**Kick-off: six-position automatic liquid-liquid extractor**

Water and environmental laboratories still shake separating funnels by hand, one sample at a time. Our laboratory dealers want a bench machine that works on six samples at once. Plan for 120 a year. Laboratory staff run it and dealers' technicians service it.

What it must do:

- Take six standard 500 ml pear-shaped separating funnels, which the laboratories already own: 101 mm across, 343 mm from the stem's tip to the centre neck's rim, centre neck 29/32, side neck 24/29, stopcock barrel 18.8/30 with its axis 85 mm above the stem's tip.
- Mix all six unattended, with the strength set separately at each position, then let the layers settle. The operator runs off the layers by hand and must see them.
- Dose at least 20 ml of any of four solvents into any funnel, in steps of 0.1 ml or finer and against 2 bar. All six must be dosed within 5 minutes.
- Rinse the funnels in place with water or detergent, and take a full 3 l batch of waste without spilling.
- Leave room under each funnel for a receiving flask 85 mm across and 130 mm high.
- Let each funnel lift out upright with its stopcock fitted.
- Clean the vapour that mixing drives out of the funnels before it reaches the room. Consumables must be changed without opening the case.

Limits:

- 1,200 mm wide, 600 mm deep and 900 mm high, hoses included.
- 55 kg dry, so that two people can lift it.
- The funnel row carries 180 N in all. Whatever catches the waste carries 30 N.
- 220 V, 50 Hz through an IEC C14 inlet, 350 W at most.
- Spilt water or solvent must not reach mains parts. Design to IEC 61010-1.

How it mixes, doses and drains is open, as are processes and suppliers.

**Design reasoning**

**Mixing without moving the glass**

The first choice is how to mix. Six full funnels are 3 kg of liquid and 1.5 kg of glass. A shaker with a 20 mm amplitude at 4 Hz accelerates them at 12.6 m/s², so it puts 57 N back and forth into a bench machine. Every funnel then needs a clamp, and every rinsing and dosing line has to flex. Stirrers need a shaft through a neck and leave six more wet parts to clean. I bubble air through a dip tube instead, so the glass stands still.

Each position gets its own 6 l/min diaphragm pump and its own voltage regulator, set by a knob from 1.2 to 23 V. Blowing room air through once would send 36 l/min of solvent-laden air to the filter. I return each funnel's air to its own pump, and only what dosing, evaporation and rinsing displace leaves through a carbon canister. The glass heads lie loose in their tapers. At an estimated 0.45 kPa over a 29.2 mm neck the lift is 0.3 N, against 0.44 N of weight. A kinked hose therefore lifts the head before it can load the glass.

**One row, seen from the front**

Two rows of three would be narrower, but the rear cocks and layers would be hidden. One row at 152 mm pitch leaves 29 mm sideways between a side neck's rim and the next funnel's belly.

The funnels hang by their cones in rubber seats. The seat's throat is 76 mm wide, and the fitted stopcock reaches 37 mm from the funnel's axis, so it passes with 1 mm to spare. The stems end at 265 mm and the flask pads lie at 114 mm, which gives 151 mm of height.

The shelf is 1.5 mm steel with a 33.5 mm rim welded under it. With 180 N at 125 mm from the wall, the front rim takes 180 × 125/204 = 110 N. Working alone over 876 mm it sees 12 N m on 280 mm³, or 43 MPa. A plain rim and the seats would hide 41 mm of each funnel, so the rim has six windows of 50 × 23 mm. At an outer one, half the load is 55 N of shear and bends what is left by 55 × 25 = 1,375 N mm. Three quarters of that fall on the strip above the window with the 37 mm of shelf over it, which have 15 mm³: 69 MPa. The strip below sees less, and DC01 yields at 140 MPa or more. Two gussets carry the shelf. The full 22.5 N m over screws 115 mm apart gives 98 N on each upper M4 screw.

**Catching waste where the flasks stand**

Rinse water falls exactly where the flasks go. A fixed trough would block them, and six hoses would have to be pulled off every time. I use one stainless trough on two ball slides with 80 mm of travel. Drawn out, it passes 3 mm under the stems. Pushed back, its front is 12 mm behind an 85 mm flask.

When it is drawn out, its load lies 116 mm ahead of the front wall. The slides bear on the wall's edge, and their rear pedestals hold them down. With 30 N of waste and about 2 kg of trough, each pedestal sees 25 × 116/64 = 45 N upwards.

The outlet lies at 169 mm and the tank's inlet at 155 mm, so the trough drains by gravity. The rotomoulded HDPE tank holds about 4.1 l. Its float trips at 24 mm, or 1.0 l, which leaves 3.1 l for a batch. The inlet pipe ends 3 mm above the floor and the suction tube 10 mm, so 0.4 l of liquid stays behind and seals the inlet against vapour. A peristaltic pump empties the tank through a second carbon canister.

For rinsing, one pump feeds six valves, one funnel at a time. At 1 l/min, six 1 mm jets throw the water at 3.5 m/s.

**One syringe for six funnels**

Six dosing pumps would mean six drives and six sets of solvent lines. The five-minute limit allows one syringe under a rotary valve. Its eleven outer ports serve six funnels, four solvents and a waste line.

A 23 mm bore has 415 mm², so 20 ml is 48 mm of stroke. At 4 mm/s each way that is 24 s a funnel, or 144 s for six plus the valve's turns. The syringe holds 25 ml, which takes 60.2 mm. The stops are 61 mm apart.

- **Force:** 2 bar on the piston is 83 N. The drive is rated at 100 N, with 200 N at its peak.
- **Motor:** a Tr8 × 2 screw at an assumed 30% efficiency needs 100 × 2/(2π × 0.3) = 106 N mm. The NEMA 17 stepper should give about 300 N mm at the 1.2 A I run.
- **Guide:** the plunger is 63 mm in front of the screw, so 100 N makes 6.3 N m. The 9 mm rail's long block bears 18.6 N m.
- **Resolution:** one full step is 0.01 mm, or 4 µl.
- **Guard:** at the drive's peak a bare plunger could crush a finger with 200 N. A milled acetal guard on four screws shuts it in, and the syringe's collar covers it above. The gap behind the collar passes 9.6 mm at most, so a 12 mm finger stays out.

The valve has a geared stepper rated at 1 N m and an index disc with a slot every 30°. The valve's friction still has to be measured.

**Wet left, dry right**

At 120 a year I cut and fold sheet and buy no press tools for it. The case's panels are 1 mm steel and the plinth 1.5 mm. The cabinet's front and roof alone weigh 5.6 kg at 1 mm, so 1.5 mm throughout would eat into the mass limit. Cabinet, deck, sides and sill are welded into one shell and powder coated. Most parts that meet solvent are stainless, PTFE, PVDF or glass. The tank is HDPE, the bungs are silicone and the hose unions PP, so their life in chlorinated solvents has to be tested. The few aluminium parts are milled or turned.

A welded partition separates pumps, valves and tank from the mains supply and controller, and also roofs the dry bay. Foam seals its foot, and rubber washers seal the knobs. Liquid can run off the deck on to the mains rocker, so a silicone boot covers it and seals on the panel. Slots in the plinth drain the wet bay. A leak sensor in the tray under the tank stops every pump.

Leads cross the partition through grommets. The trough's 14 mm hose runs in a wide loop, because it moves 80 mm, and cap nuts clamp it. Mains runs from the inlet through an earth-leakage breaker and a two-pole rocker to a 24 V supply. Earth leads bond shell, rear cover, supply and hatches.

**Building it and getting back in**

Feet, pedestals and tray go on the plinth, then the fitted shell comes down on it. The trough and gussets follow from the front, and the shelf from above. The pump panel and the electrics panel are built on the bench and slide in from the rear. The tank follows them and lifts out over a gap in the sill with the pumps in place. The dosing box hangs on the right side. Nine screws free the rear cover. Both carbon canisters unclip from a recess in the left side.

**Check against the brief**

- Funnels, flasks and upright lift-out: met, with 151 mm of height and 1 mm round the cock.
- Seeing the layers: met in part. The rim's windows show the funnels from 434 to 457 mm. The seat still hides 12 mm above them, and the strip of rim 6 mm below. The last 45 mm of cone above the stem, where the cock is shut in time, is in view. I ask the buyer whether those 12 and 6 mm may stay hidden.
- Separate mixing strength: met by six regulators. Mixing quality is to be tested.
- Dosing: 24.9 ml in 60 mm and 4 µl steps, met. 2 bar takes 83 of 100 N, so piston friction must be tested. Six doses take under 3 minutes by calculation.
- Rinsing: coverage to be tested.
- 3 l of waste: not yet sure in the tank, which is drawn with only 0.1 l spare. A wall 0.6 mm thicker and a float that trips 2 mm higher would use that up, so the float must trip 4 mm lower, at 20 mm. The trough holds 3.36 l up to its notches, so a full dump with a blocked hose stays in it. Notches 8 mm deeper would leave 2.9 l, and it would spill.
- Vapour and consumables: the air loop keeps most of the vapour in, the gas canister cleans what bleeds off, and both canisters change from outside. The peristaltic pump's tube wears too and lies behind the rear cover, so that target is missed there. The pump's head must move outside the case, to a place still to be worked out. Filter life is to be tested, and waste lying in the open trough still gives off vapour.
- Size: about 1,010 × 495 × 786 mm before rear plugs and hoses, which have 105 mm left: met.
- Mass: I budgeted 40 kg. The parts add up to nearer 46 kg, an estimate to be weighed, still under 55 kg.
- Loads: 30 N on the trough, met. With the trough's weight, 50 N act 93 mm ahead of the middle of the slides' overlap, which makes 4.7 N m. The 15 kg they are rated for, centred on the drawn slides, make 5.9 N m. A pedestal's foot bends at 45 × 32/27 = 53 MPa, against the same 140 MPa. The row's 180 N, met, with 69 MPa at the rim's windows.
- Power: the 24 V side is planned to stay within its 8 A fuse, or 192 W. At an assumed 80% efficiency the supply draws 240 W, so 350 W is met. So is 220 V through a C14 inlet, with a 230 V supply behind it.
- Spills and IEC 61010-1: not met. Liquid can follow the right slide into the dry bay. A closed pocket round the slide must stop it; how it seals at the wall and still lets the slide's screws in has to be worked out. All spills and the rest of the standard are still to be tested.

Some weak spots remain. The trough's floor is level, so a film stays in it. The tank's water seal must be refilled after cleaning. The plunger has no encoder, so lost steps show only at the next homing, which must therefore follow every dose. There is no emergency stop, only the rocker; the risk assessment must settle whether one is needed. The plunger's guard is closed below: what a worn piston drips stands 2.5 mm deep in it, about 2.1 ml, and then runs through the arm's slot into the dosing box. Its floor needs a drain hole. The tank must be pumped down before the machine is carried: a full one tilted by 30° would bend its strap. The strap and the 1 mm sill that holds it both need stiffening, still to be sized. The motors are not explosion-protected, so flammable solvents need a separate assessment. The wet bay needs extraction into the laboratory's exhaust that stops the pumps when it fails, sized for the worst leak.

Open points, not yet in the model that follows:

- Safety, holds up release: slide pocket, drain hole in the plunger's guard, extraction, strap and sill.
- Brief, holds it up too: pump head, the float's height, and the buyer's word on the 12 and 6 mm that stay hidden.

design.py (build123d, millimetres) builds the pieces and their assembly, and ends with product, the parts list, where each made piece names the folder of its shop programs. Its other words: bodies: what moves as one, the first standing still; joins: how the copies of a body hold; joints: a tree, each at 0 in the pose drawn; stops: copies that meet at the end of a range; couples: gears, screws, belts and cables; cables: drawn only; order: each copy with the way it comes from, and how far; show: about six seconds of the product at work; carries: the load of its use; yearly: how many are made in a year; spec: the ratings, loads, sizes and flows of such a product; drives: what moves each axis; unit: two parts of one bought reducer or screw. Part 1 of 4:

FILE: design.py
"""Six-position automatic liquid-liquid extractor with air mixing, rinsing and syringe dosing."""

import math

from build123d import *


# ---- Case. X runs along the row, Y to the rear; the origin lies on the bench under the middle of the front edge.
W, D, H = 920, 430, 575
THIN, THICK = 1, 1.5  # panels; plinth, shelf and mounting plates. Each is bent at an inside radius of its thickness
INNER = W / 2 - THIN  # inner face of a side panel
FOOT_H, FOOT_IN, PLINTH_GAP, FOOT_X = 25, 35, 1.5, ((-415, 0, 415), (-415, 120, 415))  # front and rear feet
FLOOR = FOOT_H + THICK  # top of the plinth
PLINTH_CUT_Y, PLINTH_CUT_L, PLINTH_CUT_Z = (108, 322), 114, 14
HATCH_CUT, HATCH_LAP, HATCH_PITCH, HATCH_STUD = (324, 78), 16, (280, 94), 60  # two hatches under the base
DECK, BEVEL, WALL_Y = 112, 32, 230
LIP, RELIEF, CORNER_GAP = 20, 1.2, 0.2
SILL_Z, SILL_GAP, GAP_Z, GAP_LAP = 110, (-310, 36), 62, 8  # the tank leaves through the gap, which a tab of the cover shuts
RECESS_Y, RECESS_Z, RECESS_DEEP = (248, 400), (115, 470), 104  # top and depth
RECESS_X = INNER - RECESS_DEEP  # its back wall
PARTITION_X, PARTITION_FOOT, ROOF_Z, ROOF_LIP = 90, 14, RECESS_Z[1] + 2 * THIN, 12
FOOT_TAPE, HOOD_SEAL_R, HOOD_SEAL_Y = (10, 1.5), 3, 52  # foam tape and a half-round strip; each is squeezed by a quarter to a third
FLOOR_DRAIN, FLOOR_DRAIN_X, FLOOR_DRAIN_Y = (60, 6), (-325, 82), (295, 365)  # let a leak out under the wet bay
RAIL_X, RAIL_Z, RAIL_L, RAIL_PITCH = (-300, -20, 160, 320), 345, 230, 200  # hat rails behind the front wall
RAIL_W, RAIL_H, RAIL_FOOT = 24, 15, 14
PANEL_Y = WALL_Y + THIN + RAIL_H  # the two equipment panels bear here
COVER_W, COVER_Z = 912, (92, 572)
VENT_L, VENT_W, VENT_PITCH = 44, 4, 12
VENT_FIELDS = ((-250, 310), (-120, 310), (10, 310), (220, 180), (220, 400))
M3_CLEAR, M4_CLEAR, CLINCH_M3, CLINCH_M4, CLINCH_M6 = 3.4, 4.5, 4.2, 5.4, 8.7
GROMMET_HOLE, GROMMET_BORE, EYELET_HOLE, EYELET_BORE = 20, 15, 8, 5

# ---- The six positions
PITCH, ROW_Y = 152, 105
ROW_X = [(k - 2.5) * PITCH for k in range(6)]
PAD_D, PAD_T = 95, 2
KNOB_X = [side * (146 + 120 * k) for side in (-1, 1) for k in range(3)[::side]]
POT_TAB, POT_SEAL = 7.8, (20, 1)
SHELF_W, SHELF_Y, SHELF_TOP, SHELF_H, SHELF_R = 876, 26, 463, 35, 15
SHELF_LOW = SHELF_TOP - SHELF_H
SHELF_SCREW_X, SHELF_SCREW_Z, DRIVER_HOLE = (-210, -70, 70, 210), 445, 10  # driven from the rear, through holes in the equipment panels
GRIP_Y, GRIP_SLOT = 150, (80, 16)  # a hand slot in each end of the shelf
RIM_WINDOW, RIM_STRIP = (50, 23), 6  # shows the cone, from the strip left below it up to the seat
SEAT_D, SEAT_H, SEAT_HOLE, SEAT_DEEP, SEAT_BEAD, SEAT_THROAT = 96, 6, 84, 6, 0.6, 76
GUSSET_X, GUSSET_Y, GUSSET_Z, GUSSET_BACK = SHELF_W / 2 + 1, 55, (330, 485), 246
GUSSET_CURVE = ((GUSSET_Y, 416), (95, 412), (150, 383), (195, GUSSET_Z[0]))
GUSSET_TAB_L, GUSSET_TAB_Z = 34, 502
GUSSET_FRONT_Z, GUSSET_SIDE_Z, JAMB_X, JAMB_Y = (351, 466), (382, 435), 450, 239
LEDGE_Y, LEDGE_PITCH, LEDGE_L, LEDGE_W, LEDGE_H, LEDGE_DROP = 141, 106, 122, 20, 15, 8.5

# ---- Glass: 500 ml pear funnels with a 29/32 neck, a 24/29 side neck and an 18.8/30 stopcock
GLASS, STEM_D, STEM_Z = 2, 9, 265  # the stems end above the trough, which passes under them at any tilt
COCK_Z, COCK_D, COCK_L, COCK_TAPER, COCK_BORE, COCK_PLAY = 350, 18.8, 30, 1 / 5, 4, 0.03
CONE_LOW, CONE_HIGH = (5.5, 383), (42.5, 475)
BELLY_R, BELLY_Z = 50.5, 522
NECK_D, NECK_L, NECK_Z, NECK_TAPER = 29.2, 32, 608, 1 / 10
SIDE_D, SIDE_L, SIDE_X, SIDE_Z, SIDE_TILT = 24, 29, 58, 613, 22
BULB_D, BULB_Z, TAIL_X, TAIL_D, TAIL_Z, DIP_D, DIP_Z = 45, (625, 647), 7, 7, 672, 6, 402
BUNG_IN, BUNG_OUT, BUNG_LINE, BUNG_SQUEEZE = 20, 11, 6.5, 0.5  # the bung is so much over its neck, and its holes under their tubes
BUNG_HEAD = (29, 8)
PLUG_HEAD_D, PLUG_END, PLUG_TAIL, PLUG_THREAD, PLUG_FLAT, HANDLE_AT = 15, 35, 31, 8, 3.2, 28
HANDLE_D, HANDLE_TIP, HANDLE_L, PRESS = 8, 6, 40, 0.08  # the cock reaches 37 from the funnel's axis, and passes the seat's throat upright
WASHER_T, ORING_CORD, ORING_SEATED, COCK_NUT_D, COCK_NUT_H = 2, 2.5, 2, 16, 9
AIR_HOSE, WASH_TUBE, WASH_BORE, LINE, WIDE_HOSE = 8, 6, 4, 3.2, 14
TAIL, WIDE_TAIL = (6, 4), (10, 7)  # hose tails, across and bore
TUBE_SEAT = WASH_TUBE - 0.1
LANCE_IN, LANCE_OUT, LANCE_BORE, LANCE_NOSE, LANCE_CHAMFER, RISER_Z = 70, 90, 3, (4.6, 4), 0.7, (H + 4, 730)
NOZZLE_D, NOZZLE_L, NOZZLE_GRIP, NOZZLE_THREAD, NOZZLE_JETS, JET_D, JET_Z = 10, 26, 16, 13.5, 6, 1, 5  # M6, tightened until the lance's nose seals on its floor
ELBOW_D, ELBOW_LEG, ELBOW_R, ELBOW_GRIP, ELBOW_COLLAR = 10, 14, 14, 10, (12, 9)
PORT_Y, AIR_DX, WASH_DX, EYELET_DX, EYELET_Y, LINES_IN = 335, -30, 34, 75, 300, (350, 280)

TROUGH_L, TROUGH_Y, TROUGH_W, TROUGH_Z, TROUGH_H, TROUGH_TRAVEL = 896, 80, 68, 184, 78, 80
NOTCH_W, NOTCH_H, WINDOW_L, WINDOW_W = 28, 20, 96, 58
SPIGOT_X, SPIGOT_D, SPIGOT_BORE, SPIGOT_L, SPIGOT_DROP, SPIGOT_THREAD = -100, 12, 9, 117, 15, 10  # drains the floor through a bend; its end is threaded M12 x 1
SLIDE_X, SLIDE_Y, SLIDE_L, SLIDE_W, SLIDE_H, SLIDE_SKIN = 334, 162, 170, 35, 12, 1.5
SHOE_W, SHOE_L, SHOE_T, SHOE_PITCH, SHOE_Y = 30, 56, 4, 34, TROUGH_Y + TROUGH_W / 2
SLIDE_Z = TROUGH_Z - SHOE_T - SLIDE_H
PEDESTAL_Y, PEDESTAL_L, PEDESTAL_W, PEDESTAL_FOOT, PEDESTAL_PITCH = 294, 80, 34, 24, 44

# ---- Screen housing and side fittings
HOOD_W, HOOD_FACE, HOOD_TILT, HOOD_MID, HOOD_BACK, HOOD_LOW = 236, 132, 60, (-13, 83), 56, 5
HOOD_SCREW_X, HOOD_SCREW_PITCH, HOOD_FLANGE, HOOD_WINDOW = 106, 20, 36, (184, 55, 31)  # screwed to the bevel from below
SCREEN_GLASS, SCREEN_VIEW, SCREEN_BODY = (166, 105, 2), (154, 86), (158, 94, 14)
CLAMP_X, CLAMP_SPAN, CLAMP_W, CLAMP_PITCH = 50, 112, 16, 60
USB_AT, USB_CUT = (-17, 30), (8, 15)
SWITCH_AT, SWITCH_CUT = (76, 72), (22, 28.5)
TERMINAL_AT, TERMINAL_CUT, SOCKET_AT, SOCKET_D = (290, 62), (30, 11), (392, 62), 12

# ---- Wet bay
WET_X, WET_Z, WET_BACK = (-350, 86), (225, 462), 422
WET_TOP = WET_Z[0] + THICK
WET_OPENING, BRACE_L, BRACE_H = (-160, 314, 230, 104), 150, 75
PUMP_X, PUMP_Y = [-305 + 48 * k for k in range(7)], 365  # six for air, the last for washing
PUMP_W, PUMP_L, PUMP_H, PUMP_HEAD, PUMP_CAN, PUMP_TOP, PUMP_PORT, PUMP_SCREW, PUMP_TAB = 38, 40, 42, 20, 32, 97, (9, 31), 13, 10
BUFFER_X, BUFFER_Y, BUFFER_H, BUFFER_THREAD, BUFFER_EDGE, PLATE_FLANGE = (-336, 14), (342, 400), 15, 4, (10, 12), 14
PUMP_Z = WET_TOP + BUFFER_H + THICK
DRAIN_AT, DRAIN_BASE, DRAIN_PITCH, DRAIN_PORT, DRAIN_THREAD = (-170, 290), 70, 60, (39, 18, 62), 10
BLOCK_DEEP, BLOCK_H, GALLERY_Y, GALLERY_D, BLOCK_SCREW_Z = 32, 36, 9, 8, 12.5
VALVE_PITCH, VENT_PORT_PITCH, BLOCK_END, CAVITY_DEEP, VALVE_PORT_Y, COIL_L = 28, 18, 22, 15, 20.5, 44
END_PORT, TOP_PORT, OUTLET_PORT, CAVITY, SEAT_BORE, BLOCK_SCREW_IN = (10, 17, 19), (6, 11), (10, 14), (12, 9), 3, 6  # thread of pitch 1, its depth, the depth drilled
TAKE_OFF_DEEP = 13
WASH_AT, VENT_AT, INTAKE_AT = (-240, 400), (0, 400), (30, 330)
WET_WINDOW = (43, 286, 76, 54)
TANK_AT, TANK_SIZE, TANK_WALL, TANK_R, TANK_CORNER = (-136, 337), (334, 134, 106), 3, 8, 10
TANK_TOP = FLOOR + THIN + TANK_SIZE[2]
TANK_INLET, TANK_VENT, SUCTION_AT = (-210, 292), (VENT_AT[0] - 3 * VENT_PORT_PITCH, 292), (-264, DRAIN_AT[1] + DRAIN_PORT[1])
BOSS_D, BOSS_H, BOSS_FLANGE, BOSS_THREAD, INLET_ELBOW = 22, 10, (28, 3), (16, 1.5), (12, 30)
INLET_PIPE, INLET_GAP, DIP_GAP = (12, 10), 3, 10  # the inlet's pipe ends in the water that the dip tube leaves, so that vapour goes to the gas filter and not to the trough
FLOAT_AT, FLOAT_THREAD, MOUTH_D, MOUTH_H, MOUTH_FLANGE, FLOAT_TRIP = (-12, TANK_AT[1]), (60, 6, 16), 54, 22, (68, 3), 24  # an S60 x 6 neck; the float trips at 1 l, with room left for a whole 3 l batch
TRAY_AT, TRAY_SIZE, LEAK_AT, LEAK_SIZE = (-118, 331), (384, 156, 20), (42, 385), (16, 28, 12)
LEAK_EAR, LEAK_STUD_Y, WELD_STUD_L, WELD_FLANGE = (10, 3), -24, 10, (4.5, 1)  # the leak sensor's ear sits on a stud welded to the tray, which so needs no hole
STRAP_X, STRAP_W, STRAP_SUNK, STRAP_RAMP, STRAP_HOOK, STRAP_SCREW_Z, STRAP_PITCH = -155, 30, 3, 6, 18, 36, 18
CAN_D, CAN_Y, CAN_Z, CAN_CAP, CAN_STUB, CAN_BOSS = 62, (362, 286), (155, 425), 28, 18, 7  # water and gas filter; both pull out of the left recess by hand
CLIP_BASE, CLIP_W, CLIP_T, CLIP_WRAP = 9, 16, 3, 16
CLIP_Z = (CAN_Z[0] + CAN_CAP + CLIP_W / 2 + 1, CAN_Z[1] - CAN_CAP - CLIP_W / 2)  # a filter hangs by its upper cap, and the lower one keeps it from rising
CAN_X = -(RECESS_X + CLIP_BASE + CAN_D / 2)
SILL_PORT_Z, INTAKE_X, EXHAUST_X = 62, (56, 78), -428

# ---- Dry bay and boards
DRY_X, DRY_Z, DRY_OPENING = (96, 350), (198, 462), (106, 76)
SUPPLY_AT, SUPPLY_SIZE, SUPPLY_PITCH = (208, 378), (215, 115, 30), (150, 50)
BOARD_T, BOARD_R, STANDOFF_H = 1.6, 2, 8
CONTROLLER_AT, CONTROLLER_SIZE, CONTROLLER_PITCH = (240, 260), (140, 110), (130, 100)
REGULATOR_Y, REGULATOR_SIZE, REGULATOR_PITCH = 115, (64, 44), (54, 34)
DRIVER_AT, DRIVER_SIZE, DRIVER_PITCH = (92, 112), (74, 70), (64, 60)
CONTROLLER_PLUGS = {"supply": (-62, 22), "wash": (13, 47), "drain": (1, 47), "level": (-13, 47), "leak": (-19, 29), "doser": (-40, 47), "screen": (-44, -47), "serial": (-63, -22),
                    "socket": (-63, -36), **{k: (50 - 15 * k, -47) for k in range(6)}, **{f"valve {k + 1}": (54 - 4.5 * k, 47 - 9 * (k % 2)) for k in range(8)}}
REGULATOR_PLUGS = {"in": (-12, 16), "pump": (12, 16), "knob": (12, -16)}
DRIVER_PLUGS = {"in": (0, -29), "plunger": (-14, 29), "valve": (14, 29), "home": (-31, 0), "index": (31, 0)}
BREAKER_X, BREAKER_Y, BREAKER_CUT, DIN_L, DIN_PITCH = 170, 360, (46, 37), 44, 25  # the breaker lies on its side, and its front looks through the sill
MOUNTING_W, MOUNTING_Z, MOUNTING_SCREW_Z, MOUNTING_PITCH = 52, (38, 100), 88, 36
INLET_X, INLET_CUT, INLET_PITCH = 300, (27.5, 32), 40
EARTH_FLOOR, EARTH_BOND, EARTH_WALL, EARTH_COVER, BONDS, RING_T = (255, 395), (262, 335), (400, 140), (330, 135), 5, 0.8
LOOM_Z, LOOM_X = 70, {"pumps": 70, "regulators": 215, "screen": 255, "mains": 290}
PARTITION_WAYS, DOSER_WAY = {"valves": (350, 430), "level": (372, 195)}, (370, 335)

# ---- Dosing box. Its origin lies at the foot of its front face, behind the syringe
DOSER_AT, DOSER_HALF, DOSER_L, DOSER_H, FRAME_T = (503, 262, 290), 40, 148, 285, 8
FRAME_PLAY = 0.5  # at each end of the frame, for the cover's bends and the powder on both
DOSER_IN = W / 2 + THICK - DOSER_AT[0]  # inner face of the plate that it hangs by
DOSER_SCREWS = ((JAMB_Y, 305), (248, 564), (380, 485), (380, 564))
FRAME_SCREW_Z, HOOD_FIX_Z, HOOD_FIX_Y = (30, 160), (25, 260), DOSER_L - 11
SELECTOR_Z, SELECTOR_D, SELECTOR_L, SELECTOR_FLANGE, SELECTOR_SCREW, SELECTOR_ROTOR, SELECTOR_SHAFT = 248, 36, 40, (50, 6), 17, 14, 6
SYRINGE_Y, SYRINGE_D, SYRINGE_BORE, SYRINGE_Z, STROKE = -27, 34, 23, (130, 210), 60  # 25 ml
PLUNGER_TRAVEL = STROKE + 1  # from stop to stop, so that a full stroke meets neither
FITTING_TIP, PORT_STEP = 30, 30
ARM_W, ARM_Z, ARM_H, SLOT_W = 6, 113, 10, 7
SCREW_Y, SCREW_L, MOTOR_Z, NEMA, NEMA_PITCH, NEMA_PILOT, NEMA_THREAD = 36, 130, 174, 42.3, 31, 22, 4.5
GUIDE_X, GUIDE_Z, GUIDE_L, GUIDE_SCREWS, GUIDE_PITCH, GUIDE_H, GUIDE_HOLES = 26, 94, 115, 6, 20, 10, (15, 16)  # the long block bears 18.6 N m; the plunger asks 6.3
CARRIAGE_X, CARRIAGE_L, CARRIAGE_H, CARRIAGE_R, FLAG_X, FLAG_T, NUT_PITCH = (-13, 37), 27.5, 25, 4.5, -25, 3.5, 16
STEADY_W, STEADY_L, STEADY_H, STEADY_PAD, STEADY_PITCH, BEARING_D, BEARING_H = 31, 41, 10, 3, 23, 16, 5
BEARING_SEAT, BEARING_BORE = BEARING_D - 0.015, 5  # N7, for a 625 bearing
JOURNAL = BEARING_BORE + 0.004  # k5; under the thread's root of 5.5, so that the nut runs on over it
STEADY_SINK = (6, 10)  # for the screws' heads
STEADY_Z = ARM_Z - PLUNGER_TRAVEL - STEADY_PAD - STEADY_H
BRACKET_T, BRACKET_W, BRACKET_L, BRACKET_DROP, BRACKET_PITCH, BRACKET_SCREW_Z = 3, 44, 51, 22, 26, 160
POST_L, POST_PITCH, MOUNT_W, GEARHEAD_PCD, GEARHEAD_SHAFT = 30, 46, 56, 28, 8
HUB_D, HUB_L, HUB_Y, HUB_STEP, DISC_D, DISC_T, DISC_AT, DISC_SLOT, HUB_SCREWS = 18, 25, 10, 11, 36, 1.5, 9, (2, 5), (4.5, 19)
BEAM_R, ZERO_SLOT, HOME_AT, SENSOR_SCREW = 15.5, 4, (-22, ARM_Z + CARRIAGE_H - 2), (10, -7.5)
GUARD_T, GUARD_ROOM, GUARD_Z, GUARD_FLANGE, GUARD_PITCH = 3, (24, 41), (43, SYRINGE_Z[0] - 1), 48, (38, 60)  # keeps fingers from the plunger

X, Y, Z = Vector(1, 0, 0), Vector(0, 1, 0), Vector(0, 0, 1)
UP, DOWN = (Align.CENTER, Align.CENTER, Align.MIN), (Align.CENTER, Align.CENTER, Align.MAX)
SIDES = (-1, 1)


def on(at, way=Z, x=None):
    """A place whose z points along way."""
    return Location(Plane(origin=at, z_dir=way, x_dir=x))


def grid(pitch, mid=(0, 0)):
    return [(mid[0] + i * pitch[0] / 2, mid[1] + j * pitch[1] / 2) for i in SIDES for j in SIDES]


def stations(count, pitch):
    return [(k - (count - 1) / 2) * pitch for k in range(count)]


def span(xs, ys, zs):
    """A block between two values on each axis."""
    return Solid.make_box(*(abs(b - a) for a, b in (xs, ys, zs)), Plane((min(xs), min(ys), min(zs))))


def folded(plane, points, t, r=None):
    """The section of a bent sheet: one face runs through points, the metal lies to the left, each bend has the inside radius r."""
    r, path = r or t, [Vector(*p) for p in points]
    ways = [(b - a).normalized() for a, b in zip(path, path[1:])]
    edges, ends = [], []
    for off in (0, t):
        at = first = path[0] + Z.cross(ways[0]) * off
        for corner, a, b in zip(path[1:], ways, ways[1:]):
            turn = math.copysign(1, a.cross(b).Z)
            radius = r + t if turn > 0 else r
            centre = corner - a * radius * math.tan(math.radians(a.get_angle(b)) / 2) + Z.cross(a) * turn * radius
            arc = [centre - Z.cross(w) * (turn * radius - off) for w in (a, (a + b).normalized(), b)]
            edges += [Edge.make_line(at, arc[0]), Edge.make_three_point_arc(*arc)]
            at = arc[2]
        last = path[-1] + Z.cross(ways[-1]) * off
        edges.append(Edge.make_line(at, last))
        ends.append((first, last))
    return plane * Face(Wire(edges + [Edge.make_line(a, b) for a, b in zip(*ends)]))


def turned(*points):
    """The half section of a round piece, from (radius, z) pairs."""
    return Face(Wire.make_polygon([(r, 0, z) for r, z in points]))


def holes(places, d, depth=2 * THICK):
    """Holes that run from each place along its -z."""
    return [Solid.make_cylinder(d / 2, depth + 0.1, Plane(at).offset(-depth)) for at in places]


def under(at, t):
    """The place on the far face of sheets that are t thick in all."""
    return at * Pos(0, 0, -t) * Rot(180, 0, 0)


def tray(l, w, h, t):
    """An open box folded from one blank, its floor on z = 0; the corners are welded shut."""
    bend = 2 * t
    with BuildPart() as box:
        extrude(folded(Plane.YZ, [(-w / 2, h), (-w / 2, 0), (w / 2, 0), (w / 2, h)], t), l / 2 - bend, both=True)
        extrude(folded(Plane.XZ, [(-l / 2, h), (-l / 2, 0), (l / 2, 0), (l / 2, h)], t), w / 2 - bend, both=True)
        with Locations(*[(0, side * (w - t) / 2, bend) for side in SIDES]):
            Box(l, t, h - bend, align=UP)
        with Locations(*[(side * (l - t) / 2, 0, bend) for side in SIDES]):
            Box(t, w - 2 * (t + CORNER_GAP), h - bend, align=UP)
    return box.part


def cone_r(z):
    """The funnel's outer radius on its straight cone."""
    return CONE_LOW[0] + (z - CONE_LOW[1]) * (CONE_HIGH[0] - CONE_LOW[0]) / (CONE_HIGH[1] - CONE_LOW[1])


def cock_r(along):
    """The stopcock's taper, measured from the middle of its barrel."""
    return (COCK_D + (along - COCK_L / 2) * COCK_TAPER) / 2


# ---- Places. A screw's or fitting's z points out of the face that it bears on.
FEET = [on((x, y, FOOT_H), -Z) for row, y in zip(FOOT_X, (FOOT_IN, D - FOOT_IN)) for x in row]
HATCHES = [Location((side * KNOB_X[4], REGULATOR_Y, FOOT_H)) for side in SIDES]
HATCH_FIX = [at * on((x, y, -THIN), -Z) for at in HATCHES for x, y in grid(HATCH_PITCH)]
FLANGE_IN = 11  # a screw in a flange, from the outside
SHELL_FRONT = [(side * 300, FLANGE_IN) for side in SIDES]
SHELL_WALL = [(side * 200, WALL_Y + FLANGE_IN) for side in SIDES]
SHELL_SILL = [(side * 350, D - FLANGE_IN) for side in SIDES]
SHELL_SIDE = [(W / 2 - FLANGE_IN, y) for y in (130, 330)]
SHELL_FIX = SHELL_FRONT + SHELL_WALL + SHELL_SILL + [(side * x, y) for side in SIDES for x, y in SHELL_SIDE]
COVER_TOP = [(x, H - 12) for x in (-400, 0, 400)]
COVER_LOW = [(side * 400, SILL_Z - 9) for side in SIDES] + [(sum(SILL_GAP) / 2 + side * 110, GAP_Z - 9) for side in SIDES]
COVER_SIDE = (W / 2 - 12, 330)
COVER_FIX = COVER_TOP + COVER_LOW + [(side * COVER_SIDE[0], COVER_SIDE[1]) for side in SIDES]
PANEL_FIX = [(x, RAIL_Z + side * RAIL_PITCH / 2) for x in RAIL_X for side in SIDES]
BEVEL_FACE = on((0, BEVEL / 2, DECK - BEVEL / 2), Z - Y, X)
KNOBS = [BEVEL_FACE * Pos(x, 0, 0) for x in KNOB_X]
DECK_BARBS = [on((x + dx, PORT_Y, H)) for dx in (AIR_DX, 0) for x in ROW_X]
UNIONS = [on((x + WASH_DX, PORT_Y, H)) for x in ROW_X]
EYELETS = [on((x + EYELET_DX, EYELET_Y, H)) for x in ROW_X[:5]]
SILL_BARBS = [on((x, D, SILL_PORT_Z), Y, X) for x in (*INTAKE_X, CAN_X)]  # water, detergent, drain
EXHAUST = on((EXHAUST_X, D, SILL_PORT_Z), Y, X)
WALL_GROMMETS = [on((x, WALL_Y, z), -Y) for x, z in [(SPIGOT_X, TROUGH_Z - SPIGOT_DROP), *[(x, LOOM_Z) for x in LOOM_X.values()]]]
PARTITION_GROMMETS = [on((PARTITION_X + THIN, y, z), X) for y, z in PARTITION_WAYS.values()]
CAN_GROMMETS = [on((CAN_X, y, z), way) for y in CAN_Y for z, way in zip(RECESS_Z, (Z, -Z))]
RECESS_GROMMET = on((RECESS_X, *DOSER_WAY), X)
GROMMETS = [*WALL_GROMMETS, on((*LINES_IN, H)), *PARTITION_GROMMETS, *CAN_GROMMETS, RECESS_GROMMET]
CLIPS = [on((-RECESS_X, y, z), -X, Y) for y in CAN_Y for z in CLIP_Z]
CANISTERS = [Location((CAN_X, y, CAN_Z[0])) for y in CAN_Y]
GUSSET_FRONT = [on((side * JAMB_X, WALL_Y, z), -Y) for side in SIDES for z in GUSSET_FRONT_Z]
GUSSET_SIDE = [on((side * W / 2, JAMB_Y, z), X * side) for side in SIDES for z in GUSSET_SIDE_Z]
DOSER_FIX = [on((W / 2, y, z), X) for y, z in DOSER_SCREWS]
LEDGE_FIX = [on((side * (GUSSET_X + THICK), LEDGE_Y + y, SHELF_LOW - LEDGE_DROP), X * side) for side in SIDES for y in stations(2, LEDGE_PITCH)]
SHELF_FIX = [on((x, WALL_Y + THIN, SHELF_SCREW_Z), Y) for x in SHELF_SCREW_X]
HOOD_FIX = [BEVEL_FACE * on((x, y, -THIN), -Z) for x, y in grid((2 * HOOD_SCREW_X, HOOD_SCREW_PITCH))]
HOOD_UP = Vector(0, math.cos(math.radians(HOOD_TILT)), math.sin(math.radians(HOOD_TILT)))
SCREEN = on((0, *HOOD_MID), X.cross(HOOD_UP), X)
HOOD_PATH = [(HOOD_BACK, DECK + THIN), *[(HOOD_MID[0] + side * HOOD_UP.Y * HOOD_FACE / 2, HOOD_MID[1] + side * HOOD_UP.Z * HOOD_FACE / 2) for side in (1, -1)], (-0.6, HOOD_LOW)]
CLAMP_FIX = grid((2 * CLAMP_X, CLAMP_PITCH))
PEDESTALS = [on((side * SLIDE_X, PEDESTAL_Y, FLOOR), Z, X * side) for side in SIDES]
PEDESTAL_FIX = [(PEDESTAL_W / 2 + PEDESTAL_FOOT - 9, y) for y in stations(2, PEDESTAL_PITCH)]
FLOOR_FIX = [at * Pos(x, y, THICK) for at in PEDESTALS for x, y in PEDESTAL_FIX]
BREAKER = on((BREAKER_X, BREAKER_Y, SILL_PORT_Z), Y, Z)
DIN_FIX = [BREAKER * Pos(x, 0, 1) for x in stations(2, DIN_PITCH)]
STRAP_FIX = [on((STRAP_X + x, D, STRAP_SCREW_Z), Y) for x in stations(2, STRAP_PITCH)]
MOUNTING_FIX = [on((BREAKER_X + x, D, MOUNTING_SCREW_Z), Y) for x in stations(2, MOUNTING_PITCH)]
TANK = Location((*TANK_AT, FLOOR + THIN))
BOSSES = [Location((x, y, TANK_TOP)) for x, y in (TANK_INLET, TANK_VENT, SUCTION_AT)]
MOUTH = Location((*FLOAT_AT, TANK_TOP))
FLOAT = MOUTH * Pos(0, 0, MOUTH_H)
SLIDE_FIX = [on((side * SLIDE_X, PEDESTAL_Y + y, SLIDE_Z + SLIDE_SKIN)) for side in SIDES for y in stations(2, PEDESTAL_PITCH)]
# Earth studs: the inlet's own, the one that the bonds start from, and those of shell, rear cover and hatches; each face is masked
EARTHS = [on((*EARTH_FLOOR, FLOOR)), on((*EARTH_BOND, FLOOR)), on((PARTITION_X + THIN, *EARTH_WALL), X, Z), on((EARTH_COVER[0], D, EARTH_COVER[1]), -Y, -X),
          *[at * on((HATCH_STUD, 0, 0), Z, Y) for at in HATCHES]]
EARTH_RINGS = [*EARTHS[:1], *EARTHS[2:], *[EARTHS[1] * Location((0, 0, RING_T * k), (0, 0, 360 * (k + 0.5) / BONDS)) for k in range(BONDS)]]
EARTH_NUTS = [at * Pos(0, 0, RING_T * (BONDS if k == 1 else 1)) for k, at in enumerate(EARTHS)]
BOARD_UP = STANDOFF_H - THICK
REGULATORS = [Location((x, REGULATOR_Y, FOOT_H - THIN + STANDOFF_H)) for x in KNOB_X]
REGULATOR_FIX = [grid(REGULATOR_PITCH)[k] for k in (1, 2, 3)]
CONTROLLER = on((CONTROLLER_AT[0], PANEL_Y + STANDOFF_H, CONTROLLER_AT[1]), Y, -X)
SUPPLY = on((SUPPLY_AT[0], PANEL_Y + THICK, SUPPLY_AT[1]), Y, X)
INLET = on((INLET_X, D, SILL_PORT_Z), Y, -X)
SWITCH = on((W / 2, *SWITCH_AT), X, Z)
PUMPS = [Location((x, PUMP_Y, PUMP_Z)) for x in PUMP_X]
PUMP_IN, PUMP_OUT = ([at * Pos(side * PUMP_PORT[0], PUMP_PORT[1], PUMP_H - 2) for at in PUMPS] for side in (1, -1))
BUFFERS = [(x, y) for x in BUFFER_X for y in BUFFER_Y]
DRAIN_PUMP = Location((*DRAIN_AT, WET_TOP))
DRAIN_FIX = [DRAIN_PUMP * Pos(x, y, 0) for x, y in grid((DRAIN_PITCH, DRAIN_PITCH))]
WASH_BLOCK, VENT_BLOCK = (Location((x, PANEL_Y + THICK, z)) for x, z in (WASH_AT, VENT_AT))
INTAKE_BLOCK = Location((INTAKE_AT[0], PANEL_Y + THICK, INTAKE_AT[1]), (0, 180, 0))
WASH_PORTS, VENT_PORTS, INTAKE_PORTS = stations(6, VALVE_PITCH), stations(7, VENT_PORT_PITCH), stations(2, VALVE_PITCH)
BLOCKS = [(WASH_BLOCK, WASH_PORTS), (INTAKE_BLOCK, INTAKE_PORTS), (VENT_BLOCK, VENT_PORTS)]
SOLENOIDS = [at * on((x, BLOCK_DEEP, 0), Y) for at, ports in BLOCKS[:2] for x in ports]
WASH_OUTLETS, INTAKES, VENTS = ([at * Pos(x, VALVE_PORT_Y, BLOCK_H / 2) for x in ports[-6:]] for at, ports in BLOCKS)
TAKE_OFFS = [VENT_BLOCK * on((x, BLOCK_DEEP, 0), Y) for x in VENT_PORTS[1:]]
VENT_OUTLET, VENT_DRAIN = (VENT_BLOCK * on((VENT_PORTS[0], GALLERY_Y, side * BLOCK_H / 2), Z * side) for side in (1, -1))
BLOCK_ENDS = {side: [at * on((side * (ports[-1] + BLOCK_END), GALLERY_Y, 0), X * side) for at, ports in BLOCKS] for side in SIDES}
BLOCK_SCREWS = [at * on((side * (ports[-1] + BLOCK_END - BLOCK_SCREW_IN), BLOCK_DEEP, -BLOCK_SCREW_Z), Y) for at, ports in BLOCKS for side in SIDES]
FUNNELS = [Location((x, ROW_Y, 0)) for x in ROW_X]
COCKS = [on((x, ROW_Y, COCK_Z), X, Y if k else Z) for k, x in enumerate(ROW_X)]
SIDE_WAY = Vector(math.sin(math.radians(SIDE_TILT)), 0, math.cos(math.radians(SIDE_TILT)))
SIDE_NECK = on((SIDE_X, 0, SIDE_Z), SIDE_WAY, Y)
ELBOWS = [at * SIDE_NECK * Pos(0, 0, LANCE_OUT - ELBOW_GRIP) for at in FUNNELS] + [on((x + WASH_DX, PORT_Y, RISER_Z[1] - ELBOW_GRIP), Z, -Y) for x in ROW_X]
DOSER = Location(DOSER_AT)
SELECTOR = DOSER * on((0, 0, SELECTOR_Z), -Y, X)  # its z points out of the front face, its y up
FITTINGS = [SELECTOR * Rot(0, 0, -PORT_STEP * k) * on((0, SELECTOR_D / 2, -SYRINGE_Y), Y) for k in range(-5, 6)]
SENSORS = [on((HOME_AT[0], FRAME_T, HOME_AT[1]), Y, Z), on((0, FRAME_T, SELECTOR_Z + BEAM_R), Y, X)]
SENSOR_FIX = [at * Pos(side * SENSOR_SCREW[0], SENSOR_SCREW[1], 0) for at in SENSORS for side in SIDES]
GUIDE_FIX = [on((GUIDE_X, FRAME_T, GUIDE_Z + z), Y) for z in stations(GUIDE_SCREWS, GUIDE_PITCH)]
BRACKET_FIX = [on((x, FRAME_T, BRACKET_SCREW_Z), Y) for x in stations(2, BRACKET_PITCH)]
STEADY_FIX = [on((x, FRAME_T, STEADY_Z + STEADY_H / 2), Y) for x in stations(2, STEADY_PITCH)]
POSTS = [on((x, FRAME_T, z), Y, X) for x, z in grid((POST_PITCH, POST_PITCH), (0, SELECTOR_Z))]
SELECTOR_FIX = [on((side * SELECTOR_SCREW, FRAME_T, SELECTOR_Z), Y) for side in SIDES]
FRAME_FIX = [on((DOSER_IN - THICK, FRAME_T / 2, z), -X) for z in FRAME_SCREW_Z]
LID_FIX = [on((DOSER_HALF, y, z), X) for y in (FRAME_T / 2, HOOD_FIX_Y) for z in HOOD_FIX_Z]
GUARD_FIX = [on((x, 0, z), -Y) for x, z in grid(GUARD_PITCH, (0, sum(GUARD_Z) / 2))]
LEAD_MOTOR = DOSER * on((0, SCREW_Y, MOTOR_Z), -Z, X)
GEARHEAD = DOSER * on((0, FRAME_T + POST_L + THICK, SELECTOR_Z), -Y, X)
GEARHEAD_FIX = grid((GEARHEAD_PCD / math.sqrt(2),) * 2)
COUPLING = DOSER * on((0, HUB_Y, SELECTOR_Z), Y, X)
DRIVER = DOSER * on((DOSER_IN + BOARD_UP, *DRIVER_AT), X, Y)
BOARD_FIX = [*[at * Pos(x, y, 0) for at in REGULATORS for x, y in REGULATOR_FIX], *[CONTROLLER * Pos(x, y, 0) for x, y in grid(CONTROLLER_PITCH)],
             *[DRIVER * Pos(x, y, 0) for x, y in grid(DRIVER_PITCH)]]
STANDOFFS = [at * Pos(0, 0, -STANDOFF_H) for at in BOARD_FIX]
INSIDE = Pos(0, 0, -THIN) * Rot(180, 0, 0)  # from a panel's outer face to its inner one
CLINCHES = [*[on((x, y, FLOOR + THIN)) for x, y in SHELL_FIX], *[on((x, D - THIN, z), -Y) for x, z in COVER_FIX],
            *[at * INSIDE for at in GUSSET_FRONT + GUSSET_SIDE + DOSER_FIX + CLIPS], *[on((x, PANEL_Y - THIN, z), -Y) for x, z in PANEL_FIX],
            *[under(at, 2 * THIN) for at in HOOD_FIX], *[under(at, THIN + THICK) for at in SHELF_FIX + HATCH_FIX]]
SMALL_CLINCHES = [*[on((at.position.X, at.position.Y, FOOT_H), -Z) for at in FLOOR_FIX], *[under(at, SLIDE_SKIN + THICK) for at in SLIDE_FIX], *[under(at, 2 * THICK) for at in LEDGE_FIX],
                  *[under(at, THICK) for at in DRAIN_FIX], *[under(at, BLOCK_DEEP + THICK) for at in BLOCK_SCREWS], *[under(DOSER * at, THIN + THICK) for at in LID_FIX[2:]],
                  *[under(at, THIN + THICK) for at in STRAP_FIX + MOUNTING_FIX + DIN_FIX]]


# ---- The case: steel sheet, cut by laser, folded, welded and powder coated
def make_plinth():
    with BuildPart() as plinth:
        with Locations(on((0, D / 2, FLOOR), -Z, X)):
            add(tray(W, D, FLOOR - PLINTH_GAP, THICK))
        with BuildSketch(Plane.YZ):
            with Locations(*[(y, 0) for y in PLINTH_CUT_Y]):
                RectangleRounded(PLINTH_CUT_L, 2 * PLINTH_CUT_Z, 2)
        extrude(amount=W, both=True, mode=Mode.SUBTRACT)
        add(holes([under(at, THICK) for at in FEET], CLINCH_M6), mode=Mode.SUBTRACT)
        add(holes([on((x, y, FLOOR)) for x, y in SHELL_FIX], M4_CLEAR), mode=Mode.SUBTRACT)
        with BuildSketch(Plane.XY.offset(FLOOR)):
            with Locations(*[(at.position.X, at.position.Y) for at in HATCHES]):
                RectangleRounded(*HATCH_CUT, 6)
            with Locations(*[(x, y) for x in FLOOR_DRAIN_X for y in FLOOR_DRAIN_Y]):
                SlotOverall(*FLOOR_DRAIN, rotation=90)
        extrude(amount=-THICK, mode=Mode.SUBTRACT)
        add(holes(HATCH_FIX, CLINCH_M4), mode=Mode.SUBTRACT)
        add(holes(FLOOR_FIX, CLINCH_M3, 4), mode=Mode.SUBTRACT)
        add(holes(EARTHS[:2], 4), mode=Mode.SUBTRACT)
    return plinth.part


def make_hatch():
    """Carries three regulators; its opening also gives the way to the potentiometers, the rocker and the screen housing's screws."""
    with BuildPart() as hatch:
        with BuildSketch():
            RectangleRounded(*[size + 2 * HATCH_LAP for size in HATCH_CUT], 8)
            with GridLocations(*HATCH_PITCH, 2, 2):
                Circle(M4_CLEAR / 2, mode=Mode.SUBTRACT)
            with Locations(*[(knob - KNOB_X[4] + x, y) for knob in KNOB_X[3:] for x, y in REGULATOR_FIX]):
                Circle(CLINCH_M3 / 2, mode=Mode.SUBTRACT)
            with Locations((HATCH_STUD, 0)):
                Circle(2, mode=Mode.SUBTRACT)
        extrude(amount=-THIN)
    return hatch.part


def make_deck():
    with BuildPart() as deck:
        extrude(folded(Plane.YZ, [(WALL_Y, DECK), (BEVEL, DECK), (0, DECK - BEVEL), (0, FLOOR), (LIP, FLOOR)], THIN), INNER, both=True)
        wide, low, slope = HOOD_WINDOW  # the screen reaches in here
        add(span((-wide / 2, wide / 2), (-1, 3), (low, DECK - BEVEL)), mode=Mode.SUBTRACT)
        with Locations(on((0, 0, DECK - BEVEL), Z - Y, X)):
            Box(wide, 2 * slope, 6 * THIN, mode=Mode.SUBTRACT)
        add(holes(KNOBS, 7.3), mode=Mode.SUBTRACT)
        add(holes([at * Pos(POT_TAB, 0, 0) for at in KNOBS], 3), mode=Mode.SUBTRACT)  # for the potentiometers' locating tabs
        add(holes(HOOD_FIX, M4_CLEAR), mode=Mode.SUBTRACT)
        add(holes([on((x, y, FLOOR + THIN)) for x, y in SHELL_FRONT], CLINCH_M4), mode=Mode.SUBTRACT)
    return deck.part


def gusset_relief(side):
    """The cabinet's corner is cut back where a gusset's inside radius wraps it."""
    return span((side * (W / 2 - 2), side * W), (WALL_Y - 1, WALL_Y + 2), (GUSSET_Z[0] - 1, GUSSET_Z[1] - 3))


def make_cabinet():
    with BuildPart() as cabinet:
        extrude(folded(Plane.YZ, [(D, H - LIP), (D, H), (WALL_Y, H), (WALL_Y, FLOOR), (WALL_Y + LIP, FLOOR)], THIN), INNER, both=True)
        for side in SIDES:
            add(span((side * (W / 2 - LIP - 4), side * W), (0, D), (0, FLOOR + 4)), mode=Mode.SUBTRACT)  # clears the side panel's flange
            add(gusset_relief(side), mode=Mode.SUBTRACT)
        with BuildSketch(Plane.XZ.offset(-WALL_Y)):
            with Locations(*[(side * SLIDE_X, SLIDE_Z - 0.1) for side in SIDES]):
                RectangleRounded(SLIDE_W + 4, SLIDE_H + 2, 1.5, align=(Align.CENTER, Align.MIN))  # a slide bears on the coated lower edge
        extrude(amount=2 * THIN, both=True, mode=Mode.SUBTRACT)
        add(holes(DECK_BARBS, 10.2), mode=Mode.SUBTRACT)
        add(holes(UNIONS, 12.2), mode=Mode.SUBTRACT)
        add(holes(EYELETS, EYELET_HOLE), mode=Mode.SUBTRACT)
        add(holes([*WALL_GROMMETS, on((*LINES_IN, H))], GROMMET_HOLE), mode=Mode.SUBTRACT)
        add(holes(SHELF_FIX, M4_CLEAR), mode=Mode.SUBTRACT)
        add(holes([*GUSSET_FRONT, *[on((x, D, z), Y) for x, z in COVER_TOP], *[on((x, y, FLOOR + THIN)) for x, y in SHELL_WALL]], CLINCH_M4), mode=Mode.SUBTRACT)
    return cabinet.part


def side_panel():
    """What the two side panels share, as the right one has it."""
    low, back = (LIP + 2, D - LIP - 2), (SILL_Z + 2, H - LIP - 2)
    with BuildPart() as panel:
        with BuildSketch(Plane.YZ.offset(INNER)):
            Polygon((0, FLOOR), (D, FLOOR), (D, H), (WALL_Y, H), (WALL_Y, DECK), (BEVEL, DECK), (0, DECK - BEVEL), align=None)
            fillet([v for v in vertices() if abs(v.Y - DECK) > 1 or v.X < WALL_Y - 1], 2 * THIN)
            with Locations((sum(RECESS_Y) / 2, sum(RECESS_Z) / 2)):
                RectangleRounded(RECESS_Y[1] - RECESS_Y[0], RECESS_Z[1] - RECESS_Z[0], 2, mode=Mode.SUBTRACT)
        extrude(amount=THIN)
        add(span((0, W), (low[0] - RELIEF, low[1] + RELIEF), (0, FLOOR + 3)), mode=Mode.SUBTRACT)
        add(span((0, W), (D - 3, D), (back[0] - RELIEF, back[1] + RELIEF)), mode=Mode.SUBTRACT)
        extrude(folded(Plane.XZ.offset(-low[0]), [(W / 2 - LIP, FLOOR), (W / 2, FLOOR), (W / 2, FLOOR + 5)], THIN), low[1] - low[0], dir=Y)
        extrude(folded(Plane.XY.offset(back[0]), [(W / 2, D - 5), (W / 2, D), (W / 2 - LIP, D)], THIN), back[1] - back[0], dir=Z)
        add(gusset_relief(1), mode=Mode.SUBTRACT)
        add(holes([*GUSSET_SIDE[2:], on((COVER_SIDE[0], D, COVER_SIDE[1]), Y), *[on((x, y, FLOOR + THIN)) for x, y in SHELL_SIDE]], CLINCH_M4), mode=Mode.SUBTRACT)
    return panel.part


def make_right_side():
    with BuildPart() as panel:
        add(side_panel())
        with BuildSketch(Plane.YZ.offset(W / 2)):
            for at, size in ((SWITCH_AT, SWITCH_CUT), (TERMINAL_AT, TERMINAL_CUT)):
                with Locations(at):
                    Rectangle(*size)
            with Locations(SOCKET_AT):
                Circle(SOCKET_D / 2 + 0.1)
        extrude(amount=-THIN, mode=Mode.SUBTRACT)
        add(holes(DOSER_FIX, CLINCH_M4), mode=Mode.SUBTRACT)
    return panel.part


def make_left_side():
    with BuildPart() as panel:
        mirror(side_panel(), Plane.YZ)
    return panel.part


def recess(side):
    """The box behind the window of a side panel. The carbon canisters stand in the left one; the dosing box hangs before the right one."""
    with BuildPart() as liner:
        with Locations(on((side * (RECESS_X - THIN), sum(RECESS_Y) / 2, sum(RECESS_Z) / 2), X * side, Z)):
            add(tray(RECESS_Z[1] - RECESS_Z[0] + 2 * THIN, RECESS_Y[1] - RECESS_Y[0] + 2 * THIN, RECESS_DEEP + THIN, THIN))
        add(holes([*CAN_GROMMETS, RECESS_GROMMET], GROMMET_HOLE), mode=Mode.SUBTRACT)
        add(holes(CLIPS, CLINCH_M4), mode=Mode.SUBTRACT)
    return liner.part


def make_right_recess():
    return recess(1)


def make_left_recess():
    return recess(-1)


def make_sill():
    with BuildPart() as sill:
        extrude(folded(Plane.YZ, [(D - LIP, FLOOR), (D, FLOOR), (D, SILL_Z)], THIN), INNER, both=True)
        with BuildSketch(Plane(INLET)):
            RectangleRounded(*INLET_CUT, 2)  # IEC C14 inlet
            with GridLocations(INLET_PITCH, 0, 2, 1):
                Circle(M3_CLEAR / 2)
        extrude(amount=-THIN, mode=Mode.SUBTRACT)
        with BuildSketch(Plane.XZ.offset(-D)):
            with Locations((BREAKER_X, SILL_PORT_Z)):
                Rectangle(*BREAKER_CUT)
            with Locations((sum(SILL_GAP) / 2, GAP_Z)):
                RectangleRounded(SILL_GAP[1] - SILL_GAP[0], SILL_Z, 4, align=(Align.CENTER, Align.MIN))
        extrude(amount=THIN, mode=Mode.SUBTRACT)
        add(holes(SILL_BARBS, 10.2) + holes([EXHAUST], 14.2) + holes(STRAP_FIX + MOUNTING_FIX, M3_CLEAR), mode=Mode.SUBTRACT)
        add(holes([*[on((x, D, z), Y) for x, z in COVER_LOW], *[on((x, y, FLOOR + THIN)) for x, y in SHELL_SILL]], CLINCH_M4), mode=Mode.SUBTRACT)
    return sill.part


def make_partition():
    """Wall and roof of the dry bay, welded tight to the shell. The lip keeps a leak from the roof's rear edge, and the foot stands on a seal."""
    front, back, foot, lip = WALL_Y + THIN, D - THIN, FLOOR + THIN, PARTITION_X + 3
    with BuildPart() as wall:
        extrude(folded(Plane.XZ.offset(-front), [(INNER, ROOF_Z), (PARTITION_X, ROOF_Z), (PARTITION_X, foot), (PARTITION_X + PARTITION_FOOT, foot)], THIN), back - front, dir=Y)
        for y in (front, back):
            add(span((0, W), (y - 1.5, y + 1.5), (0, foot + 3)), mode=Mode.SUBTRACT)  # clears the shell's bends
        add(span((lip, W), (back - 3, D), (ROOF_Z - 2, H)), mode=Mode.SUBTRACT)
        extrude(folded(Plane.YZ.offset(lip + RELIEF), [(back - 5, ROOF_Z - THIN), (back, ROOF_Z - THIN), (back, ROOF_Z + ROOF_LIP)], THIN), INNER - 1.5 - lip - RELIEF, dir=X)
        add(holes(PARTITION_GROMMETS, GROMMET_HOLE), mode=Mode.SUBTRACT)
        add(holes(EARTHS[2:3], 4), mode=Mode.SUBTRACT)
    return wall.part


def make_tape(length, wide, thick):  # bought
    with BuildPart() as tape:
        Box(length, wide, thick, align=UP)
    return tape.part


def make_hood_seal():  # bought
    with BuildPart() as seal:
        with BuildSketch(Plane.YZ):
            Circle(HOOD_SEAL_R)
            split(bisect_by=Plane.ZX)
        extrude(amount=HOOD_W / 2 - THIN, both=True)
    return seal.part


def make_hat_rail():
    a, b = RAIL_W / 2, RAIL_W / 2 + RAIL_FOOT
    with BuildPart() as rail:
        extrude(folded(Plane.XY, [(b, THIN), (a, THIN), (a, RAIL_H), (-a, RAIL_H), (-a, THIN), (-b, THIN)], THIN), RAIL_L / 2, both=True)
        add(holes([on((0, RAIL_H, z), Y) for z in stations(2, RAIL_PITCH)], CLINCH_M4), mode=Mode.SUBTRACT)
    return rail.part


def make_rear_cover():
    with BuildPart() as cover:
        with BuildSketch(Plane.XZ.offset(-D)):
            with Locations((0, sum(COVER_Z) / 2)):
                RectangleRounded(COVER_W, COVER_Z[1] - COVER_Z[0], 4)
            with Locations((sum(SILL_GAP) / 2, GAP_Z - (SILL_Z - COVER_Z[0]))):
                RectangleRounded(SILL_GAP[1] - SILL_GAP[0] + 2 * GAP_LAP, SILL_Z, 4, align=(Align.CENTER, Align.MIN))
            with Locations(*COVER_FIX):
                Circle(M4_CLEAR / 2, mode=Mode.SUBTRACT)
            with Locations(*VENT_FIELDS):
                with GridLocations(VENT_L + 10, VENT_PITCH, 2, 7):
                    SlotOverall(VENT_L, VENT_W, mode=Mode.SUBTRACT)
        extrude(amount=-THIN)
        add(holes(EARTHS[3:4], 4), mode=Mode.SUBTRACT)
    return cover.part


def make_right_gusset():
    web, out, face, (low, top) = GUSSET_X + THICK, W / 2 + THICK, WALL_Y - THICK, GUSSET_Z
    end = face - 3 * THICK
    with BuildPart() as gusset:
        extrude(folded(Plane.XY.offset(low), [(web, GUSSET_Y), (web, face), (out, face), (out, GUSSET_BACK)], THICK), top - 4 - low, dir=Z)
        extrude(folded(Plane.XZ.offset(-GUSSET_Y), [(web, low), (web, top), (out, top), (out, GUSSET_TAB_Z)], THICK), end - GUSSET_Y, dir=Y)
        add(span((out - 5, W), (GUSSET_Y + GUSSET_TAB_L, end - GUSSET_TAB_L), (top - 1, H)), mode=Mode.SUBTRACT)
        with BuildSketch(Plane.YZ.offset(GUSSET_X)):
            with BuildLine():
                ThreePointArc(*GUSSET_CURVE[1:])
                Polyline(GUSSET_CURVE[3], (GUSSET_Y, low), *GUSSET_CURVE[:2])
            make_face()
        extrude(amount=2 * THICK, both=True, mode=Mode.SUBTRACT)
        add(holes([at * Pos(0, 0, THICK) for at in GUSSET_FRONT + GUSSET_SIDE], M4_CLEAR), mode=Mode.SUBTRACT)
        add(holes(LEDGE_FIX, M3_CLEAR), mode=Mode.SUBTRACT)
    return gusset.part


def make_left_gusset():
    with BuildPart() as gusset:
        mirror(make_right_gusset(), Plane.YZ)
    return gusset.part


def make_ledge():
    with BuildPart() as ledge:
        extrude(folded(Plane.XZ, [(0, -LEDGE_H), (0, 0), (-LEDGE_W, 0)], THICK), LEDGE_L / 2, both=True)
        add(holes([on((0, y, -LEDGE_DROP), X) for y in stations(2, LEDGE_PITCH)], CLINCH_M3), mode=Mode.SUBTRACT)
    return ledge.part


def make_shelf():
    back = WALL_Y - 3 * THICK
    with BuildPart() as shelf:
        with BuildSketch(Plane.XY.offset(SHELF_TOP)):
            with Locations((0, (SHELF_Y + back) / 2)):
                Rectangle(SHELF_W, back - SHELF_Y)
            fillet(vertices().group_by(Axis.Y)[0], SHELF_R)
            with Locations(*[(x, ROW_Y) for x in ROW_X]):
                Circle(SEAT_HOLE / 2, mode=Mode.SUBTRACT)
        extrude(amount=-THICK)
        extrude(folded(Plane.YZ, [(WALL_Y, SHELF_LOW), (WALL_Y, SHELF_TOP), (back - 1, SHELF_TOP)], THICK), SHELF_W / 2 - 8, both=True)
        add(holes(SHELF_FIX, CLINCH_M4), mode=Mode.SUBTRACT)
    return shelf.part

def make_shelf_rim():
    half, back = SHELF_W / 2, WALL_Y - 3 * THICK
    with BuildPart() as rim:
        extrude(folded(Plane.XY.offset(SHELF_LOW), [(-half, back), (-half, SHELF_Y), (half, SHELF_Y), (half, back)], THICK, SHELF_R - THICK), SHELF_H - THICK, dir=Z)
        with BuildSketch(Plane.YZ):
            with Locations((GRIP_Y, SHELF_LOW + SHELF_H / 2)):
                SlotOverall(*GRIP_SLOT)
        extrude(amount=W, both=True, mode=Mode.SUBTRACT)
        with BuildSketch(Plane.XZ.offset(-SHELF_Y)):
            with Locations(*[(x, SHELF_LOW + RIM_STRIP) for x in ROW_X]):
                RectangleRounded(*RIM_WINDOW, 4, align=(Align.CENTER, Align.MIN))
        extrude(amount=2 * THICK, both=True, mode=Mode.SUBTRACT)
    return rim.part


def make_hood():
    with BuildPart() as hood:
        extrude(folded(Plane.YZ, HOOD_PATH, THIN), HOOD_W / 2 - THIN, both=True)
        with BuildSketch(Plane(SCREEN)):
            RectangleRounded(SCREEN_BODY[0] + 1, SCREEN_BODY[1] + 1, 1)
        extrude(amount=-THIN, mode=Mode.SUBTRACT)
    return hood.part


def cheek():
    """An end of the screen housing, with the flange that is screwed to the bevel."""
    half = HOOD_FLANGE / 2
    with BuildPart() as end:
        with BuildSketch(Plane.YZ.offset(HOOD_W / 2)):
            Polygon((HOOD_BACK, DECK), *HOOD_PATH, (0, HOOD_LOW + 1), (0, DECK - BEVEL), (BEVEL, DECK), align=None)
            fillet([vertices().sort_by(Axis.Y)[-1], vertices().sort_by(Axis.X)[0]], 2 * THIN)
        extrude(amount=-THIN)
        add(BEVEL_FACE * span((0, W), (-half - RELIEF, half + RELIEF), (-1, 3)), mode=Mode.SUBTRACT)
        extrude(BEVEL_FACE * folded(Plane.XZ, [(HOOD_SCREW_X - 9, 0), (HOOD_W / 2, 0), (HOOD_W / 2, 5)], THIN), half, both=True)
        add(holes(HOOD_FIX, CLINCH_M4), mode=Mode.SUBTRACT)
    return end.part


def make_right_cheek():
    with BuildPart() as end:
        add(cheek())
        with BuildSketch(Plane.YZ.offset(HOOD_W / 2)):
            with Locations(USB_AT):
                Rectangle(*USB_CUT)
        extrude(amount=-THIN, mode=Mode.SUBTRACT)
    return end.part


def make_left_cheek():
    with BuildPart() as end:
        mirror(cheek(), Plane.YZ)
    return end.part


def make_screen_clamp():
    half, back = CLAMP_SPAN / 2, -SCREEN_BODY[2] - THIN
    with BuildPart() as clamp:
        extrude(folded(Plane.YZ, [(-half, -THIN), (-half, back), (half, back), (half, -THIN)], THIN), CLAMP_W / 2, both=True)
        add(holes([on((0, y, back), -Z) for y in stations(2, CLAMP_PITCH)], M3_CLEAR), mode=Mode.SUBTRACT)
    return clamp.part


# ---- The trough: stainless sheet, welded tight. Its origin is the middle of its lower front edge.
def make_trough():
    top = TROUGH_H - THIN
    with BuildPart() as trough:
        extrude(folded(Plane.YZ, [(0, top), (0, 0), (TROUGH_W, 0), (TROUGH_W, top)], THIN), TROUGH_L / 2 - THIN, both=True)
        with BuildSketch(Plane.XZ):
            with Locations(*[(x, TROUGH_H) for x in ROW_X]):
                RectangleRounded(NOTCH_W, 2 * NOTCH_H, 4)  # longer stems leave through these
        extrude(amount=2 * THIN, both=True, mode=Mode.SUBTRACT)
        add(holes([on((SPIGOT_X, TROUGH_W / 2, THIN))], SPIGOT_BORE), mode=Mode.SUBTRACT)
    return trough.part


def make_trough_end():
    with BuildPart() as end:
        with BuildSketch(Plane.YZ):
            Rectangle(TROUGH_W, TROUGH_H - THIN, align=Align.MIN)
            fillet(vertices().group_by(Axis.Y)[0], 2 * THIN)
        extrude(amount=THIN / 2, both=True)
    return end.part


def make_trough_lid():
    with BuildPart() as lid:
        with BuildSketch():
            Rectangle(TROUGH_L, TROUGH_W, align=(Align.CENTER, Align.MIN))
            with Locations(*[(x, 0) for x in ROW_X]):
                RectangleRounded(WINDOW_L, 2 * WINDOW_W, 3, mode=Mode.SUBTRACT)
        extrude(amount=-THIN)
    return lid.part


def make_shoe():
    with BuildPart() as shoe:
        with BuildSketch():
            RectangleRounded(SHOE_W, SHOE_L, 3)
            with GridLocations(0, SHOE_PITCH, 1, 2):
                Circle(1.5, mode=Mode.SUBTRACT)  # tapped M3
        extrude(amount=-SHOE_T)
    return shoe.part


def tube(d, bore, length):
    with BuildPart() as piece:
        Cylinder(d / 2, length, align=UP)
        Hole(bore / 2)
    return piece.part


def make_spigot():
    return tube(SPIGOT_D, SPIGOT_BORE, SPIGOT_L)


def make_drain_bend():  # bought
    """Leads from the trough's floor (z = 0) down and to the rear."""
    with BuildPart() as bend:
        with BuildSketch():
            Circle(SPIGOT_D / 2)
            Circle(SPIGOT_BORE / 2, mode=Mode.SUBTRACT)
        revolve(axis=Axis((0, SPIGOT_DROP, 0), X), revolution_arc=90)
    return bend.part


def make_pedestal():  # carries a slide
    half, top = PEDESTAL_W / 2, SLIDE_Z - FLOOR
    with BuildPart() as pedestal:
        extrude(folded(Plane.XZ, [(half + PEDESTAL_FOOT, THICK), (half, THICK), (half, top), (-half, top)], THICK), PEDESTAL_L / 2, both=True)
        add(holes([on((x, y, THICK)) for x, y in PEDESTAL_FIX], M3_CLEAR), mode=Mode.SUBTRACT)
        add(holes([on((0, y, top)) for y in stations(2, PEDESTAL_PITCH)], CLINCH_M3), mode=Mode.SUBTRACT)
    return pedestal.part


# ---- Inside the cabinet
def make_pump_panel():
    with BuildPart() as panel:
        path = [(PANEL_Y, WET_Z[1]), (PANEL_Y, WET_Z[0]), (WET_BACK, WET_Z[0]), (WET_BACK, WET_Z[0] + 12)]
        extrude(folded(Plane.YZ.offset(WET_X[0]), path, THICK), WET_X[1] - WET_X[0], dir=X)
        with BuildSketch(Plane.XY.offset(WET_TOP)):
            with Locations(WET_WINDOW[:2]):
                RectangleRounded(*WET_WINDOW[2:], 8)  # water hoses and pump leads
            with Locations(SUCTION_AT, TANK_VENT):
                Circle(GROMMET_HOLE / 2)
            with Locations(*BUFFERS):
                Circle(M4_CLEAR / 2)
            with Locations(*grid((DRAIN_PITCH, DRAIN_PITCH), DRAIN_AT)):
                Circle(CLINCH_M3 / 2)
        extrude(amount=-THICK, mode=Mode.SUBTRACT)
        with BuildSketch(Plane.XZ.offset(-PANEL_Y)):
            with Locations(WET_OPENING[:2]):
                RectangleRounded(*WET_OPENING[2:], 8)
            with Locations(*PANEL_FIX[:4]):
                Circle(M4_CLEAR / 2)
            with Locations(*[(x, SHELF_SCREW_Z) for x in SHELF_SCREW_X[:3]]):
                Circle(DRIVER_HOLE / 2)
        extrude(amount=-THICK, mode=Mode.SUBTRACT)
        add(holes([at * Pos(0, 0, -BLOCK_DEEP) for at in BLOCK_SCREWS], CLINCH_M3), mode=Mode.SUBTRACT)
    return panel.part


def make_panel_brace():
    """Welded into the pump panel's corner at each end, so that its floor carries the pumps stiffly."""
    corner, tip = 2 * THICK, 6
    with BuildPart() as brace:
        with BuildSketch(Plane.YZ):
            Polygon((corner, 0), (BRACE_L, 0), (BRACE_L, tip), (tip, BRACE_H), (0, BRACE_H), (0, corner), align=None)
        extrude(amount=THICK / 2, both=True)
    return brace.part
